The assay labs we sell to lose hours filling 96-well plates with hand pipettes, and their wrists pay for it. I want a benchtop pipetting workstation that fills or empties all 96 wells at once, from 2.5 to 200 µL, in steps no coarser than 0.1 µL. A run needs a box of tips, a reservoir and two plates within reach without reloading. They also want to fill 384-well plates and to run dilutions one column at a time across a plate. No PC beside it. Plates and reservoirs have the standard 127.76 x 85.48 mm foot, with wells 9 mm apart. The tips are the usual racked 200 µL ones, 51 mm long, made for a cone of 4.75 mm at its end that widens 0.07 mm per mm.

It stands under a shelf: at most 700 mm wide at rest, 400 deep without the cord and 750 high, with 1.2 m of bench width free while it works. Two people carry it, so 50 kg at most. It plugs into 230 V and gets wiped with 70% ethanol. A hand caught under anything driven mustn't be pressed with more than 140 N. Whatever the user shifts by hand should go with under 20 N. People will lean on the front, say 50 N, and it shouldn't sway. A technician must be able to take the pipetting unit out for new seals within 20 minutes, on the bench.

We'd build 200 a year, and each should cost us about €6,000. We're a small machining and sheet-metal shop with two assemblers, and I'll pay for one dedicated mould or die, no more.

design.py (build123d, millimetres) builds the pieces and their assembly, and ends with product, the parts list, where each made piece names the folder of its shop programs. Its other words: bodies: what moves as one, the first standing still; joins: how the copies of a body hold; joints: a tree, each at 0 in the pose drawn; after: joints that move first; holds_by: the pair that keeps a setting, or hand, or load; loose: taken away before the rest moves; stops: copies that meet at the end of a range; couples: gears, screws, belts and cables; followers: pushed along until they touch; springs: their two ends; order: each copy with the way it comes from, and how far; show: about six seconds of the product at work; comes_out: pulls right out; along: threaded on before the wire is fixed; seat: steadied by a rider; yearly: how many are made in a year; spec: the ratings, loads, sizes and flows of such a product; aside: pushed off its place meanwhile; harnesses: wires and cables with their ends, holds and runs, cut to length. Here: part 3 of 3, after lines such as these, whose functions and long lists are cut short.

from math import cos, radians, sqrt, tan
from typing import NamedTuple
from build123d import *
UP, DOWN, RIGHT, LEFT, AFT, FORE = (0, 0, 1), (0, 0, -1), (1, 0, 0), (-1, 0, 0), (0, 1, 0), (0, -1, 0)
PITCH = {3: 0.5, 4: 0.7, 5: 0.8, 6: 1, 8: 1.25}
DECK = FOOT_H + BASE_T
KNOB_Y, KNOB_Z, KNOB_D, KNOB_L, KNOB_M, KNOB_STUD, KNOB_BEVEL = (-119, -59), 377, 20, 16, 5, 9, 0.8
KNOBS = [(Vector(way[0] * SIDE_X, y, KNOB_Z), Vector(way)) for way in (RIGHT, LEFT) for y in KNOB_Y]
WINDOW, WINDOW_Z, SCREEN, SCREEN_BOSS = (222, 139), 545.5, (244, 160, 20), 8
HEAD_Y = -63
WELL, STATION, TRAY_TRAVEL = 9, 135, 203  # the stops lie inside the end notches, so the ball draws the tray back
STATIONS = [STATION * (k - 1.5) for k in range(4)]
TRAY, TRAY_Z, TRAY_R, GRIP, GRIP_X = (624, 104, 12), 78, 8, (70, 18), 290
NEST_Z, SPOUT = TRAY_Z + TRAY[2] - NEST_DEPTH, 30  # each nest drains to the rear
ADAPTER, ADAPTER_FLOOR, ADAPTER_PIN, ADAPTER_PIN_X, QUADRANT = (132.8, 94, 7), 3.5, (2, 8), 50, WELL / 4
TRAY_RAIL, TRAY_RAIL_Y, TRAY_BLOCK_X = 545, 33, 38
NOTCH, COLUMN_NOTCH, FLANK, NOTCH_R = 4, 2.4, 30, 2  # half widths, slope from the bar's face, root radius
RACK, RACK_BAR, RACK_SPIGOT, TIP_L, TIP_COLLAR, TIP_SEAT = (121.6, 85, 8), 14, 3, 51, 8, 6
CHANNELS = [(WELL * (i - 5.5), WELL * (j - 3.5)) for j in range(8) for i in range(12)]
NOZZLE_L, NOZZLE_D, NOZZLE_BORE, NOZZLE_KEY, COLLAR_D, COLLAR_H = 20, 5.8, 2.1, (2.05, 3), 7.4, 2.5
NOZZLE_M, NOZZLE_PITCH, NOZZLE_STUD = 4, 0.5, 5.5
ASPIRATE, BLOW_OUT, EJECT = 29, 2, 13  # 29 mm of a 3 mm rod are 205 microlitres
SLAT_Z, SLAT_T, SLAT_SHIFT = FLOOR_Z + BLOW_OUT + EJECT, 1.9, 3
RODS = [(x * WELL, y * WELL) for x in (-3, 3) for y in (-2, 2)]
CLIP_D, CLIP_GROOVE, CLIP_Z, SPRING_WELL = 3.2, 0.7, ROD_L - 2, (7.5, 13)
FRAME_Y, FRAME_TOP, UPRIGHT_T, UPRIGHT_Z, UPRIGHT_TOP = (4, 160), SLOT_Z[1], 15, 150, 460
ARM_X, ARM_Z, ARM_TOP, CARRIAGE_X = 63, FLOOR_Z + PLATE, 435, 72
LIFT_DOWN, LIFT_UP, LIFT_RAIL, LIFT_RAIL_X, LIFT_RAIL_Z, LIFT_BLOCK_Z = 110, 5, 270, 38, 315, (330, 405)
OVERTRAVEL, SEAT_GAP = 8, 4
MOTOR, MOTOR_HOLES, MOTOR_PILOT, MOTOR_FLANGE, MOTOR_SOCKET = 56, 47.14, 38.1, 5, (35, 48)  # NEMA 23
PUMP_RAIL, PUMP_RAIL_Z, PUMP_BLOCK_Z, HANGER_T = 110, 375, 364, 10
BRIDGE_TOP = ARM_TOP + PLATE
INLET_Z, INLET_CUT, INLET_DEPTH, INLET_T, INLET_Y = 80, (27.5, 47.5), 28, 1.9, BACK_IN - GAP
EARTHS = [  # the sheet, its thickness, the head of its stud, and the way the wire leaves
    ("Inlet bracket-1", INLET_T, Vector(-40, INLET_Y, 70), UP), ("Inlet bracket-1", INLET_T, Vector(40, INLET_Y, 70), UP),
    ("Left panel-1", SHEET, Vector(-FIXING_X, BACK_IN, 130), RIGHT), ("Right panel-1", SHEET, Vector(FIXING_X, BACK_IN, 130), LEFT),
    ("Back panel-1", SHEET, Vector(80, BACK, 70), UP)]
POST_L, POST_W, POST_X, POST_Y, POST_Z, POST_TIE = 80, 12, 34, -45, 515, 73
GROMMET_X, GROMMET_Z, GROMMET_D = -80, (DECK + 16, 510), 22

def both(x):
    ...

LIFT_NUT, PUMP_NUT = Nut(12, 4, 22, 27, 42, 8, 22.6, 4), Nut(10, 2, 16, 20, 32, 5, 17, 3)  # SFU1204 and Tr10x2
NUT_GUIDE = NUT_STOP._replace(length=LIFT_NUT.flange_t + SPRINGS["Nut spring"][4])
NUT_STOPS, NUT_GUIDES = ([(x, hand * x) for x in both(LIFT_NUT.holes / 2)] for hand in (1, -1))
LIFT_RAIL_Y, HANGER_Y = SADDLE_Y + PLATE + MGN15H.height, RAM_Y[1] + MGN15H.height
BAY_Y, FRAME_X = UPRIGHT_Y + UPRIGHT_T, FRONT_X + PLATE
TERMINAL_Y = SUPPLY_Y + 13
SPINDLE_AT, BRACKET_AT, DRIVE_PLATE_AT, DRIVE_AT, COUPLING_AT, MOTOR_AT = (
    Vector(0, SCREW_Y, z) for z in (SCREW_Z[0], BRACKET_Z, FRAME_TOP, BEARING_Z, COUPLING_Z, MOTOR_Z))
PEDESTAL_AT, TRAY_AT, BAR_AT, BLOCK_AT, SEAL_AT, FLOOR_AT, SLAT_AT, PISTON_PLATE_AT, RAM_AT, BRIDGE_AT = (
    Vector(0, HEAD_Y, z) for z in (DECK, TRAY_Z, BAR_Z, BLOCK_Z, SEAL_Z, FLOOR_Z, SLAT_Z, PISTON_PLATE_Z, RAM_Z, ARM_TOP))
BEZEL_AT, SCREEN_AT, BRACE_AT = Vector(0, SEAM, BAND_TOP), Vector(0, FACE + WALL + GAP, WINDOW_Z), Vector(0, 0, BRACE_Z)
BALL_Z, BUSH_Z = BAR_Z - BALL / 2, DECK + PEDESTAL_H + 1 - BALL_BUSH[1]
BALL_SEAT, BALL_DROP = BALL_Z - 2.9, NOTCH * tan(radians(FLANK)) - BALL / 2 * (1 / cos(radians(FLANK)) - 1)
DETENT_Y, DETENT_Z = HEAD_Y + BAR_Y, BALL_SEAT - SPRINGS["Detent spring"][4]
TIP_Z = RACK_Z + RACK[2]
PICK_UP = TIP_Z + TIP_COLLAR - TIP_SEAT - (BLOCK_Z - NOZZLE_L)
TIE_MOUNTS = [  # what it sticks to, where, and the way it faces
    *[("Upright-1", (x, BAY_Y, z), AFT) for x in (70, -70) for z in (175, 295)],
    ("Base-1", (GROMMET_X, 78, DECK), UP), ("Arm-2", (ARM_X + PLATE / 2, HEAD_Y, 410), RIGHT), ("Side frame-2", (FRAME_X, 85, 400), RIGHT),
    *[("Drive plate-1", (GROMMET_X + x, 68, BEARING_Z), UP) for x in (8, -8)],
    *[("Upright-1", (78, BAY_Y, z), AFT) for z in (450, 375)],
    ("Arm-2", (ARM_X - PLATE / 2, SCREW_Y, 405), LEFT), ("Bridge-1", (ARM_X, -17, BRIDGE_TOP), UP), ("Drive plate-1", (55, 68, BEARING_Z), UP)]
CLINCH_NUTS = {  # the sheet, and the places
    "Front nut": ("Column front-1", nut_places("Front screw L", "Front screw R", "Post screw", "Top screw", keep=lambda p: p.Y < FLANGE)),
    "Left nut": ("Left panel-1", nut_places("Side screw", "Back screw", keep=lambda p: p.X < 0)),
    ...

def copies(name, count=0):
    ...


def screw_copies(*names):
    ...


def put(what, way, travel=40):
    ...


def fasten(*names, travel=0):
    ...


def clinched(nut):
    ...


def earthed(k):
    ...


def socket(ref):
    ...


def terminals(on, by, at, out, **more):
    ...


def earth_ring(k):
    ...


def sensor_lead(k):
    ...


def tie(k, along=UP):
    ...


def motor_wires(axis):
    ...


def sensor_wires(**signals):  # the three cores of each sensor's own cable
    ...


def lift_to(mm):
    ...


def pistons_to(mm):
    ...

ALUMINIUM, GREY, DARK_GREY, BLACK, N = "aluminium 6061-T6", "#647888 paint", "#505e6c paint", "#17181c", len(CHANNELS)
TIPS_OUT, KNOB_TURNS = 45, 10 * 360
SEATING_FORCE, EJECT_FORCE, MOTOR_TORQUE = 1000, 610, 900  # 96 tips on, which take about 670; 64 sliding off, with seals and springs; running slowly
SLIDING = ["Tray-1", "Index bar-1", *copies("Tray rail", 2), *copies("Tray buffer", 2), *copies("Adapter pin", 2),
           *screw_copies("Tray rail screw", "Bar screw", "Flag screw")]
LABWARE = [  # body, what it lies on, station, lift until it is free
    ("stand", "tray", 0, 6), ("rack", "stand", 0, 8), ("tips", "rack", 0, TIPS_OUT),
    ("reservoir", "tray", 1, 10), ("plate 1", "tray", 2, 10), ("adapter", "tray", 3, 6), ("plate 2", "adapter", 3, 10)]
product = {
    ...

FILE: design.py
    "bodies": {
        "frame": ["Base-1"],
        "lift spindle": ["Motor shaft-1", "Coupling-1", *copies("Set screw", 2), "Lift spindle-1", "Bearing inner-1", "Spindle lock nut-1"],
        "carriage": ["Saddle-1", "Lift stop-1", "Nut bracket-1", "Carriage floor-1", "Hood-1", "Bridge-1", "Hanger-1", "Pump rail-1",
                     "Pump motor-1", "Cylinder block-1", "Seal plate-1", "Cable post-1", "Tie mount-6", "Tie mount-12", "Tie mount-13",
                     "Sensor-6", "Sensor nut-6", "Sensor-7", "Sensor nut-7", *copies("Nut stop", 2), *copies("Nut guide", 2), *copies("Nut spring", 2),
                     *copies("Lift block", 4), *copies("Arm", 2), *copies("Head pin", 2), *copies("Block pin", 2), *copies("Head clamp", 2),
                     *copies("Nozzle", N), *copies("Nozzle seal", N), *copies("Piston seal", N), *copies("Tip seal", N),
                     *screw_copies("Lift block screw", "Bracket screw", "Arm screw", "Floor screw", "Bridge screw", "Hanger screw",
                                   "Pump rail screw", "Pump motor screw", "Head screw", "Clamp screw", "Hood screw", "Mast screw")],
        "lift nut": ["Lift nut-1"], "pump spindle": ["Pump spindle-1"],
        "pistons": ["Ram-1", "Pump nut-1", "Pump block-1", "Piston plate-1", "Slat-1", *copies("Piston", N), *copies("Piston pad", 8),
                    *copies("Ram washer", 2), *screw_copies("Pump block screw", "Pump nut screw", "Ram screw", "Slat screw")],
        # The stripper springs stand on the seal plate; only their upper ends move
        "stripper": ["Stripper plate-1", *copies("Stripper rod", 4), *copies("Rod clip", 4), *copies("Stripper spring", 4)],
        "tray": SLIDING,
        "ball": ["Detent ball-1"], "rocker": ["Rocker-1"], **{f"knob {k}": [f"Knob-{k}"] for k in range(1, 5)},
        "stand": ["Tip stand-1"], "rack": ["Tip rack-1"], "tips": copies("Tip", N),
        "reservoir": ["Reservoir-1"], "plate 1": ["Microplate-1"], "adapter": ["Plate adapter-1"], "plate 2": ["Microplate-2"],
    },
    "joins": [
        ["Band tab-1", "Left panel-1", "weld"], ["Band tab-2", "Right panel-1", "weld"],  # spot welds
        *[[pin, "Band-1", "weld"] for pin in copies("Band pin", 4)],  # stud welds
        ["Tray stop-1", "Pedestal-1", "press"], ["Detent bush-1", "Pedestal-1", "press"],
        *[[buffer, "Tray-1", "glue"] for buffer in copies("Tray buffer", 2)],
        # Earth studs, knob bushes and the sheets' nuts clinch themselves as they are pressed in
        *[[f"Earth stud-{k}", sheet, "press"] for k, (sheet, *_) in enumerate(EARTHS, 1)],
        *[[f"Knob bush-{k + 1}", f"Band tab-{2 - k // 2}", "press"] for k in range(4)],
        *[[pin, "Seal plate-1", "press"] for pin in copies("Block pin", 2)],
        *[[pin, "Tray-1", "press"] for pin in copies("Adapter pin", 2)],
        *[[pin, "Carriage floor-1", "press"] for pin in copies("Head pin", 2)],
        *[[insert, "Bezel-1", "press"] for insert in copies("Insert", 8)],  # knurled and melted in
        *[[nut, sheet, "press"] for name, (sheet, places) in CLINCH_NUTS.items() for nut in copies(name, len(places))],
        *[[f"Tie mount-{k}", on, "glue"] for k, (on, *_) in enumerate(TIE_MOUNTS, 1)],
    ],
    "joints": [
        # The controller lowers the head only at a station, and to that station's depth. The whole travel is free over a plate, with no tips on
        {"name": "lift motor", "type": "hinge", "on": "frame", "moves": "lift spindle", "at": MOTOR_AT, "axis": UP,
         "range": [lift_to(LIFT_UP), lift_to(-LIFT_DOWN)], "after": {"tray": -STATIONS[2]}, "holds_by": ["Lift motor-1", "Motor shaft-1"]},
        {"name": "lift", "type": "slide", "on": "frame", "moves": "carriage", "at": (LIFT_RAIL_X, LIFT_RAIL_Y - 5, LIFT_BLOCK_Z[0]), "axis": UP,
         "range": [-LIFT_DOWN, LIFT_UP]},
        {"name": "overload", "type": "slide", "on": "carriage", "moves": "lift nut", "at": BRACKET_AT, "axis": UP, "range": [-OVERTRAVEL, 0]},
        {"name": "pump motor", "type": "hinge", "on": "carriage", "moves": "pump spindle", "at": (0, HEAD_Y, BRIDGE_TOP), "axis": UP,
         "range": [pistons_to(ASPIRATE), pistons_to(-BLOW_OUT - EJECT)]},
        {"name": "stroke", "type": "slide", "on": "carriage", "moves": "pistons", "at": (0, HANGER_Y - 5, PUMP_BLOCK_Z), "axis": UP,
         "range": [-BLOW_OUT - EJECT, ASPIRATE]},
        {"name": "eject", "type": "slide", "on": "carriage", "moves": "stripper", "at": BLOCK_AT + RODS[0], "axis": UP, "range": [-EJECT, 0]},
        {"name": "tray", "type": "slide", "on": "frame", "moves": "tray", "at": TRAY_AT + (0, TRAY_RAIL_Y, -4), "axis": RIGHT, "range": both(TRAY_TRAVEL),
         "holds_by": ["Detent ball-1", "Index bar-1"]},
        {"name": "detent", "type": "slide", "on": "frame", "moves": "ball", "at": (0, DETENT_Y, BALL_Z), "axis": UP, "range": [0, BALL_DROP]},
        {"name": "switch", "type": "hinge", "on": "frame", "moves": "rocker", "at": (0, INLET_Y - 2, INLET_Z + 15), "axis": UP, "range": [-10, 10]},
        *[{"name": f"knob {k}", "type": "screw", "on": "frame", "moves": f"knob {k}", "at": spot, "axis": way, "pitch": PITCH[KNOB_M],
           "range": [0, KNOB_TURNS], "comes_out": True} for k, (spot, way) in enumerate(KNOBS, 1)],
        *[{"name": name, "type": "slide", "on": on, "moves": name, "at": (STATIONS[k], HEAD_Y, NEST_Z), "axis": UP, "range": [0, free], "loose": True,
           "after": {"tray": both(STATIONS[3])[k // 2]}} for name, on, k, free in LABWARE],
    ],
    "couples": [
        {"follows": "lift", "drive": "lift motor", "ratio": -LIFT_NUT.lead / 360, "between": ["Lift nut-1", "Lift spindle-1"]},
        {"follows": "stroke", "drive": "pump motor", "ratio": -PUMP_NUT.lead / 360, "between": ["Pump nut-1", "Pump spindle-1"]},
    ],
    "followers": [{"joint": "eject", "between": ["Stripper rod-1", "Slat-1"], "toward": 1},  # the slat pushes all four rods
                  {"joint": "detent", "between": ["Detent ball-1", "Index bar-1"], "toward": 1}],
    "stops": [
        *[{"joint": "lift", "at": end, "between": ["Lift stop-1", "Upright-1"]} for end in (-LIFT_DOWN, LIFT_UP)],
        {"joint": "overload", "at": 0, "between": ["Lift nut-1", "Nut bracket-1"]},
        {"joint": "overload", "at": -OVERTRAVEL, "between": ["Lift nut-1", "Nut stop-1"]},
        *[{"joint": "tray", "at": end, "between": [f"Tray buffer-{k}", "Tray stop-1"]} for k, end in zip((2, 1), both(TRAY_TRAVEL))],
        {"joint": "stroke", "at": ASPIRATE, "between": ["Ram-1", "Bridge-1"]},
        {"joint": "stroke", "at": -BLOW_OUT - EJECT, "between": ["Slat-1", "Seal plate-1"]},
        {"joint": "eject", "at": 0, "between": ["Stripper plate-1", "Cylinder block-1"]},
    ],
    "springs": [
        *[{"copy": spring, "from": ["stripper", BLOCK_AT + (x, y, CLIP_Z)], "to": ["carriage", FLOOR_AT + (x, y, -SPRING_WELL[1])]}
          for spring, (x, y) in zip(copies("Stripper spring", 4), RODS)],
        *[{"copy": spring, "from": ["carriage", BRACKET_AT + (x, y, -NUT_GUIDE.length)], "to": ["lift nut", BRACKET_AT + (x, y, -LIFT_NUT.flange_t)]}
          for spring, (x, y) in zip(copies("Nut spring", 2), NUT_GUIDES)],
        {"copy": "Detent spring-1", "from": ["frame", (0, DETENT_Y, DETENT_Z)], "to": ["ball", (0, DETENT_Y, BALL_SEAT)]},
    ],
    "harnesses": [
        {"name": "Mains", "after": "Inlet bracket screw-1",
         "ends": {"inlet": terminals("Mains inlet-1", "spade 4.8", (0, INLET_Y - INLET_DEPTH, INLET_Z - 10), FORE, row=RIGHT, pitch=9),
                  "supply": terminals("Power supply-1", "ferrule", (-28, TERMINAL_Y, UPRIGHT_Z), DOWN, row=RIGHT, pitch=9.5),
                  "stud": earth_ring(1)},
         "holds": {"fork": {"at": (-28, TERMINAL_Y, 112), "along": UP}},
         "runs": [["inlet", 70, "fork", 35, "supply"], ["stud", 80, "fork"]],
         "wires": [["L", "inlet.1", "supply.1", "0.75 mm2 brown", 1], ["N", "inlet.3", "supply.2", "0.75 mm2 blue", 1],
                   ["PE", "inlet.2", "stud.1", "0.75 mm2 green-yellow"], ["PE", "stud.1", "supply.3", "0.75 mm2 green-yellow"]]},
        {"name": "Bonding", "after": "Side screw-1",  # the other metal is earthed through its screws, on masked seats
         "ends": {"star": earth_ring(2), "left": earth_ring(3), "right": earth_ring(4), "back": earth_ring(5)},
         "holds": {"fork": {"at": (40, FRAME_Y[1], 110), "along": UP}},
         "runs": [["star", 31, "fork", 190, "left"], ["fork", 110, "right"], ["fork", 110, (65, 140, 125), "back"]],
         "wires": [["PE", "star.1", f"{panel}.1", "0.75 mm2 green-yellow"] for panel in ("left", "right", "back")]},
        {"name": "Supply", "after": "Board screw-1",
         "ends": {"board": socket("J1"), "supply": terminals("Power supply-1", "ferrule", (24, TERMINAL_Y, UPRIGHT_Z), DOWN, row=RIGHT, pitch=9.5)},
         "holds": {"low": tie(1), "high": tie(2)},
         "runs": [["supply", 80, "low", 122, "high", 85, "board"]],
         "wires": [["VIN", "supply.1", "board.1", "AWG18 red", 3], ["GND", "supply.2", "board.2", "AWG18 black", 3]]},
        {"name": "Lift motor", "after": "Board screw-1",
         "ends": {"drive": socket("J2"), "brake": socket("J9"),
                  "motor": terminals("Lift motor-1", "JST XH 6", MOTOR_AT + (0, *MOTOR_SOCKET), AFT, row=RIGHT, keyed="label")},
         "holds": {"plate": tie(14, RIGHT), "high": tie(10, DOWN), "low": tie(11, DOWN)},
         "runs": [{"via": ["motor", 145, "plate", 85, "high", 76, "low"], "cover": "sleeve"}, ["low", 85, "drive"], ["low", 100, "brake"]],
         "wires": [*motor_wires("LIFT"), ["+24V_AUX", "brake.1", "motor.5", "AWG24 flex white", 0.17], ["BRAKE", "brake.2", "motor.6", "AWG24 flex yellow", 0.17]]},
        {"name": "Lift sensor", "after": "Board screw-1", "ends": {"input": socket("J4"), "home": sensor_lead(4), "seat": sensor_lead(5)},
         "holds": {"frame": tie(7, AFT)},
         "runs": [["home", 60, "frame", 120, (FRAME_X, BAY_Y + 27, 400), (80, BAY_Y + 37, 405), "input"], ["seat", 55, "frame"]],
         "wires": sensor_wires(home="LIFT_HOME", seat="SEAT_ZONE")},
        {"name": "Tray sensor", "after": "Pedestal screw-1",
         "ends": {"input": {**socket("J5"), "fitted_in_place": True}, "a": sensor_lead(1), "b": sensor_lead(2), "c": sensor_lead(3)},
         "holds": {"fork": {"at": (GROMMET_X, -22, DECK + 10), "along": AFT}, "base": tie(5, AFT), "low": tie(3), "high": tie(4)},
         "runs": [["a", 36, "fork"], ["b", 50, "fork"], ["c", 42, "fork"], {"via": ["fork", 105, (GROMMET_X, 0, GROMMET_Z[0] - 2), "base"], "cover": "sleeve"},
                  ["base", 160, "low", 122, "high", 80, "input"]],
         "wires": sensor_wires(a="STATION_A", b="STATION_B", c="STATION_C")},
        {"name": "Head", "after": "Pedestal screw-1",
         "ends": {"drive": socket("J3"), "input": socket("J6"), "home": sensor_lead(6), "nut": sensor_lead(7),
                  "motor": terminals("Pump motor-1", "JST XH 4", (MOTOR_SOCKET[0], HEAD_Y, BRIDGE_TOP + MOTOR_SOCKET[1]), RIGHT, row=AFT)},
         "holds": {"arm": tie(6), "saddle": tie(12), "bridge": tie(13, FORE),
                   "mast": {"tie": "Cable post-1", "at": (POST_X + 4.5, POST_Y, BRIDGE_TOP + POST_TIE), "along": UP},
                   "post": {"tie": "Cable post-2", "at": (-POST_X - 4.5, POST_Y, POST_Z), "along": DOWN}, "bay": tie(8, AFT)},
         "runs": [["home", 70, "arm", 135, "mast"], ["nut", 37, "saddle", 90, (ARM_X, 10, BRIDGE_TOP + 6), "bridge", 90, "mast"], ["motor", 45, "mast"],
                  {"via": ["mast", 230, *[(x, POST_Y, z) for x, z in ((42, 570), (0, 610), (-42, 570))], "post"], "cover": "braid"},
                  ["post", 170, (-62, POST_Y, 488), (GROMMET_X + 3, 0, GROMMET_Z[1]), "bay", 165, "drive"], ["bay", 140, "input"]],
         "wires": motor_wires("PUMP") + sensor_wires(home="PUMP_HOME", nut="OVERLOAD")},
        {"name": "Screen", "after": "Bezel screw-1",
         "ends": {"port": socket("J7"), "screen": terminals("Touchscreen-1", "JST PH 4", SCREEN_AT + (-80, SCREEN[2], 0), AFT, row=RIGHT)},
         "holds": {"post": {"tie": "Cable post-2", "at": (-POST_X - 4.5, -POST_TIE, POST_Z), "along": AFT}, "bay": tie(9, AFT)},
         "runs": [{"via": ["screen", 120, "post", 165, (-POST_X - 18, POST_Y, POST_Z + 2), (GROMMET_X - 3, 0, GROMMET_Z[1]), "bay"], "cover": "sleeve"},
                  ["bay", 130, "port"]],
         "wires": [[net, f"port.{k}", f"screen.{k}", f"AWG24 {colour}", 0.35]
                   for k, (net, colour) in enumerate((("+24V_AUX", "red"), ("GND", "black"), ("TX>RX", "white"), ("RX>TX", "yellow")), 1)]},
    ],
    "order": [
        {"group": "drive", "steps": [
            {"put": ["Drive plate-1"]}, put(["Bearing housing-1", "Bearing inner-1", "Tie mount-8", "Tie mount-9", "Tie mount-14"], UP), *fasten("Bearing screw"),
            put("Drive stand-1", UP), *fasten("Drive screw")]},
        {"group": "carriage", "steps": [
            {"put": ["Saddle-1"]}, put("Nut bracket-1", FORE), put("Sensor-7", RIGHT, 25), put("Sensor nut-7", RIGHT, 15),
            put(copies("Arm", 2), FORE), *fasten("Bracket screw", "Arm screw"), put("Tie mount-12", LEFT, 10)]},
        {"group": "supply", "steps": [{"put": ["Power supply-1"]}, put("Supply plate-1", FORE), *fasten("Supply screw")]},
        {"group": "pump", "steps": [
            {"put": ["Hanger-1"]}, put(["Pump rail-1", "Pump block-1"], FORE),
            {**put(copies("Pump rail screw")[:2], FORE, 20), "aside": {"Pump block-1": (0, 0, 45)}}, put("Pump rail screw-3", FORE, 20),
            put("Ram-1", FORE), *fasten("Pump block screw", travel=60), put("Pump nut-1", UP), *fasten("Pump nut screw"),
            put("Bridge-1", UP), *fasten("Hanger screw"), put(["Pump motor-1", "Pump spindle-1"], UP, 100), *fasten("Pump motor screw"),
            put("Cable post-1", UP), *fasten("Mast screw")]},
        {"group": "piston plate", "steps": [{"put": ["Piston plate-1"]}, put(copies("Piston pad", 8), DOWN, 10)]},
        {"group": "pistons", "steps": [
            {"put": ["Slat-1"]}, {"put": copies("Piston", N), "path": [(0, SLAT_SHIFT, 0), (0, 0, -10)]}, put("@piston plate", UP), *fasten("Slat screw")]},
        {"group": "floor", "steps": [{"put": ["Carriage floor-1"]}, put(copies("Head pin", 2), DOWN)]},
        {"group": "seal plate", "steps": [{"put": ["Seal plate-1"]}, put(copies("Block pin", 2), DOWN)]},
        {"group": "head", "steps": [
            {"put": ["Cylinder block-1"]}, put(copies("Nozzle seal", N), DOWN, 5), put(copies("Nozzle", N), DOWN, 10), put(copies("Piston seal", N), UP, 5),
            put(copies("Tip seal", N), DOWN, 8), put("@seal plate", UP), *fasten("Head screw"), put("Stripper plate-1", DOWN, 25), put(copies("Stripper rod", 4), UP, 80),
            put(copies("Stripper spring", 4), UP, 30), put(copies("Rod clip", 4), LEFT, 8), put("@pistons", UP, 55)]},
        {"group": "pedestal", "steps": [
            {"put": ["Pedestal-1"]}, put(["Tray stop-1", "Detent bush-1", *copies("Sensor", 3)], UP), put(copies("Sensor nut", 3), DOWN),
            put("Detent spring-1", UP), put("Detent ball-1", UP)]},
        {"group": "deck", "steps": [
            {"put": ["Tray-1"]}, put(["Tray rail-1", "Tray block-1", "Tray block-2"], DOWN), put(["Tray rail-2", "Tray block-3", "Tray block-4"], DOWN),
            put(copies("Adapter pin", 2), UP), put(copies("Tray buffer", 2), DOWN), put("Index bar-1", DOWN), *fasten("Tray rail screw", "Bar screw", "Flag screw"),
            put("@pedestal", DOWN), *fasten("Tray block screw", travel=40)]},
        {"group": "inlet", "steps": [
            {"put": ["Inlet bracket-1"]}, *earthed(1), *earthed(2),
            put(["Mains inlet-1", "Rocker-1"], AFT), *fasten("Inlet screw"), put(copies("Inlet nut", 2), FORE)]},
        {"group": "front", "steps": [*clinched("Front nut"), put(["Cable post-2", *copies("Grommet", 2)], FORE), *fasten("Post screw")]},
        # A panel's earth nut goes on after its lug, while the panel is held beside the frame
        {"group": "left", "steps": [
            *clinched("Left nut"), put("Band tab-1", RIGHT), put(["Knob bush-3", "Knob bush-4"], LEFT), *earthed(3), put("Earth nut-3", FORE)]},
        {"group": "right", "steps": [
            *clinched("Right nut"), put("Band tab-2", LEFT), put(["Knob bush-1", "Knob bush-2"], RIGHT), *earthed(4), put("Earth nut-4", FORE)]},
        {"group": "back", "steps": [*clinched("Back nut"), *earthed(5), put("Earth nut-5", FORE)]},
        {"group": "band", "steps": [{"put": ["Band-1"]}, put(["Band pin-1", "Band pin-2"], LEFT), put(["Band pin-3", "Band pin-4"], RIGHT)]},
        {"group": "brace", "steps": clinched("Brace nut")},
        {"group": "bezel", "steps": [{"put": ["Bezel-1"]}, put(copies("Insert", 8), AFT), put("Touchscreen-1", AFT), *fasten("Screen screw")]},
        # The base lies on an open stand, so that it can be reached from below
        {"put": ["Base-1"]}, put(copies("Foot", 6), DOWN, 15), put(copies("Side frame", 2), UP),
        put("Upright-1", AFT, 90), *fasten("Upright screw L", "Upright screw R", "Frame screw"),
        put(["Lift rail-1", "Lift block-1", "Lift block-2"], FORE, 100), put(["Lift rail-2", "Lift block-3", "Lift block-4"], FORE, 100),
        put([screw for k, screw in enumerate(copies("Lift rail screw")) if k % 7 < 3], FORE, 20),
        {**put([screw for k, screw in enumerate(copies("Lift rail screw")) if k % 7 >= 3], FORE, 20),
         "aside": dict(zip(copies("Lift block", 4), [(0, 0, -120), (0, 0, -130)] * 2))},
        put("@supply", AFT, 70), *fasten("Supply plate screw"),
        put("@carriage", UP, 190), *fasten("Lift block screw", travel=190), put("Lift stop-1", AFT, 50),
        {"put": ["Lift spindle-1", "Lift nut-1"], "path": [(0, 0, -182), (0, -160, 0)]},
        put([*copies("Nut stop", 2), *copies("Nut spring", 2)], DOWN), put(copies("Nut guide", 2), DOWN),
        put("@drive", UP, 70), *fasten("Drive plate screw"), put("Spindle lock nut-1", UP, 60), put("Coupling-1", UP, 50),
        put(["Lift motor-1", "Motor shaft-1"], UP), *fasten("Lift motor screw"), put(copies("Set screw", 2), AFT),
        put(["Sensor-4", "Sensor-5", "Tie mount-7"], RIGHT, 25), put(["Sensor nut-4", "Sensor nut-5"], RIGHT, 15), put("Tie mount-5", UP),
        put([*copies("Standoff", 4), *copies("Tie mount", 4), "Tie mount-10", "Tie mount-11"], AFT), put("Controller-1", AFT, 60), *fasten("Board screw"),
        put("@inlet", AFT), *fasten("Inlet bracket screw"), put("Earth nut-1", FORE, 12),
        put("@front", FORE, 140), *fasten("Front screw L", "Front screw R"),
        put(["Sensor-6", "Tie mount-6"], RIGHT, 25), put("Sensor nut-6", RIGHT, 15),
        put("@floor", DOWN), *fasten("Floor screw"),
        {"put": ["@pump"], "path": [(0, 0, 1), (0, -120, 0)]}, *fasten("Bridge screw"), put("Tie mount-13", UP, 10),
        put(copies("Head clamp", 2), DOWN), *fasten("Clamp screw"),  # left one turn slack until the head is in
        put("@head", FORE, 110), put(copies("Ram washer", 2), UP, 10), *fasten("Ram screw"),
        # The deck floats until the nozzles have entered a rack of tips. Each pair of its screws is reached with the tray run to the other side
        {"put": ["@deck"], "path": [(0, 0, 20), (0, -170, 0)]},
        *[{**put(copies(name, 4)[k:k + 2], UP), "aside": dict.fromkeys(SLIDING, (-x, 0, 0))}
          for k, x in zip((0, 2), both(STATIONS[3])) for name in ("Pedestal washer", "Pedestal screw")],
        put("Hood-1", FORE, 120), *fasten("Hood screw"), put("@left", LEFT, 80), put("@right", RIGHT, 80), *fasten("Side screw"),
        put("Earth nut-2", FORE, 12), put("@brace", UP, 70), *fasten("Brace screw"), put("@bezel", FORE),
        {"put": screw_copies("Bezel screw", "Brow screw"), "path": [(0, 100, 0), (0, 0, 200)]},
        put("@back", AFT), *fasten("Back screw"), put("Top cover-1", UP, 60), *fasten("Top screw"),
        put("@band", FORE, 190), put(["Knob-1", "Knob-2"], RIGHT), put(["Knob-3", "Knob-4"], LEFT),
        put("Plate adapter-1", UP, 20), put(["Tip stand-1", "Reservoir-1", *copies("Microplate", 2)], UP, 20), put("Tip rack-1", UP, 20), put(copies("Tip", N), UP, 55),
    ],
    "spec": {
        "size": [TRAY[0], 352, 680], "grams": 42000, "volts": 230, "watts": 150,  # the rating of the supply
        "mates": [["Tray-1", "SBS nest"], ["Plate adapter-1", "SBS nest"], ["Tip stand-1", "SBS plate"], ["Nozzle-1", "tip cone 200"], ["Cylinder block-1", "pitch 9"]],
        "wetted": ["Tip-1", "Reservoir-1", "Microplate-1"], "meets": ["water", "ethanol"], "range_c": [10, 30],
        "work": [{"drive": "lift motor", "by": "motor", "out": "lift", "travel": LIFT_DOWN + LIFT_UP, "newtons": SEATING_FORCE, "rated": MOTOR_TORQUE},
                 {"drive": "pump motor", "by": "motor", "out": "stroke", "travel": ASPIRATE + BLOW_OUT + EJECT, "newtons": EJECT_FORCE, "rated": MOTOR_TORQUE}],
        "loads": [{"on": "Cylinder block-1", "newtons": SEATING_FORCE, "way": UP, "at": BLOCK_AT},
                  {"on": "Tray-1", "newtons": SEATING_FORCE, "way": DOWN, "at": (0, HEAD_Y, NEST_Z)}],
        "flows": [{"of": "air", "bar": 0.1, "in": BLOCK_AT + (*CHANNELS[0], 1 - NOZZLE_L), "out": BLOCK_AT + (*CHANNELS[0], 2 * NOZZLE_STUD), "bore": 1.5}],
        "acts": [
            {"act": "switch on", "joint": "switch", "from": -10, "to": 10, "grip": "Rocker-1", "at": (-6, INLET_Y + 3.5, INLET_Z + 15), "hold": "Base-1",
             "by": [["Rocker-1", "Mains inlet-1"]], "curve": [[-10, 0], [-4, 5], [2, 0], [8, -2], [10, 5]], "source": "worked"},
            {"act": "lift the tip rack", "joint": "rack", "from": 0, "to": 8, "grip": "Tip rack-1", "at": (STATIONS[0] + 20, HEAD_Y - RACK[1] / 2, TIP_Z),
             "hold": "Base-1", "by": [], "curve": [[0, 0.7], [8, 0.7]], "source": "worked"},
            {"act": "lift the reservoir", "joint": "reservoir", "from": 0, "to": 10, "grip": "Reservoir-1", "at": (STATIONS[1], HEAD_Y - 41, NEST_Z + 20),
             "hold": "Base-1", "by": [], "curve": [[0, 0.55], [10, 0.55]], "source": "worked"},
            {"act": "lift a plate", "joint": "plate 2", "from": 0, "to": 10, "grip": "Microplate-2", "at": (STATIONS[3], HEAD_Y - 41, NEST_Z + 13),
             "hold": "Base-1", "by": [], "curve": [[0, 0.45], [10, 0.45]], "source": "worked"},
            {"act": "lift the adapter off its pins, to set the next quadrant", "joint": "adapter", "from": 0, "to": 6, "grip": "Plate adapter-1",
             "at": (STATIONS[3], HEAD_Y - ADAPTER[1] / 2, NEST_Z + 5), "hold": "Base-1", "by": [], "curve": [[0, 1.7], [6, 1.7]], "source": "worked"},
            {"act": "slide the tray to the next station", "joint": "tray", "from": STATIONS[1], "to": STATIONS[2], "grip": "Tray-1",
             "at": TRAY_AT + (TRAY[0] / 2 - 6, 0, TRAY[2]), "hold": "Base-1", "by": ["Detent spring-1", ["Detent ball-1", "Index bar-1"]],
             "curve": [[STATIONS[1], 0], [STATIONS[1] + 0.3, 7], [STATIONS[1] + 2, 8], [STATIONS[1] + NOTCH, 2],
                       [STATIONS[2] - NOTCH, 2], [STATIONS[2] - 2, -3], [STATIONS[2], 0]],
             "source": "worked"},
            *[{"act": f"undo thumb screw {k} of the band", "joint": f"knob {k}", "from": 0, "to": KNOB_TURNS, "grip": f"Knob-{k}",
               "at": spot + way * KNOB_L / 2 + (0, 0, KNOB_D / 2), "hold": "Base-1", "by": [[f"Knob-{k}", "Band-1"], [f"Knob-{k}", f"Knob bush-{k}"]],
               "curve": [[0, 300], [30, 10], [KNOB_TURNS, 5]], "source": "worked"} for k, (spot, way) in enumerate(KNOBS, 1)],
        ],
    },
    "show": [
        {"move": {"tray": -STATIONS[0]}, "seconds": 1},
        {"move": {"lift motor": lift_to(PICK_UP)}, "seconds": 0.8},
        {"move": {"lift motor": lift_to(PICK_UP + TIPS_OUT), "tips": TIPS_OUT}, "seconds": 0.8},
        {"move": {"pump motor": pistons_to(ASPIRATE)}, "seconds": 0.5},
        {"move": {"pump motor": pistons_to(-BLOW_OUT)}, "seconds": 0.5},
        {"move": {"lift motor": lift_to(PICK_UP + TIP_COLLAR), "tips": TIP_COLLAR}, "seconds": 0.7},
        {"move": {"pump motor": pistons_to(-BLOW_OUT - EJECT), "tips": 0}, "seconds": 0.5},
        {"move": {"lift motor": 0, "pump motor": 0}, "seconds": 0.7},
        {"move": {"tray": -STATIONS[2]}, "seconds": 1},
    ],
}
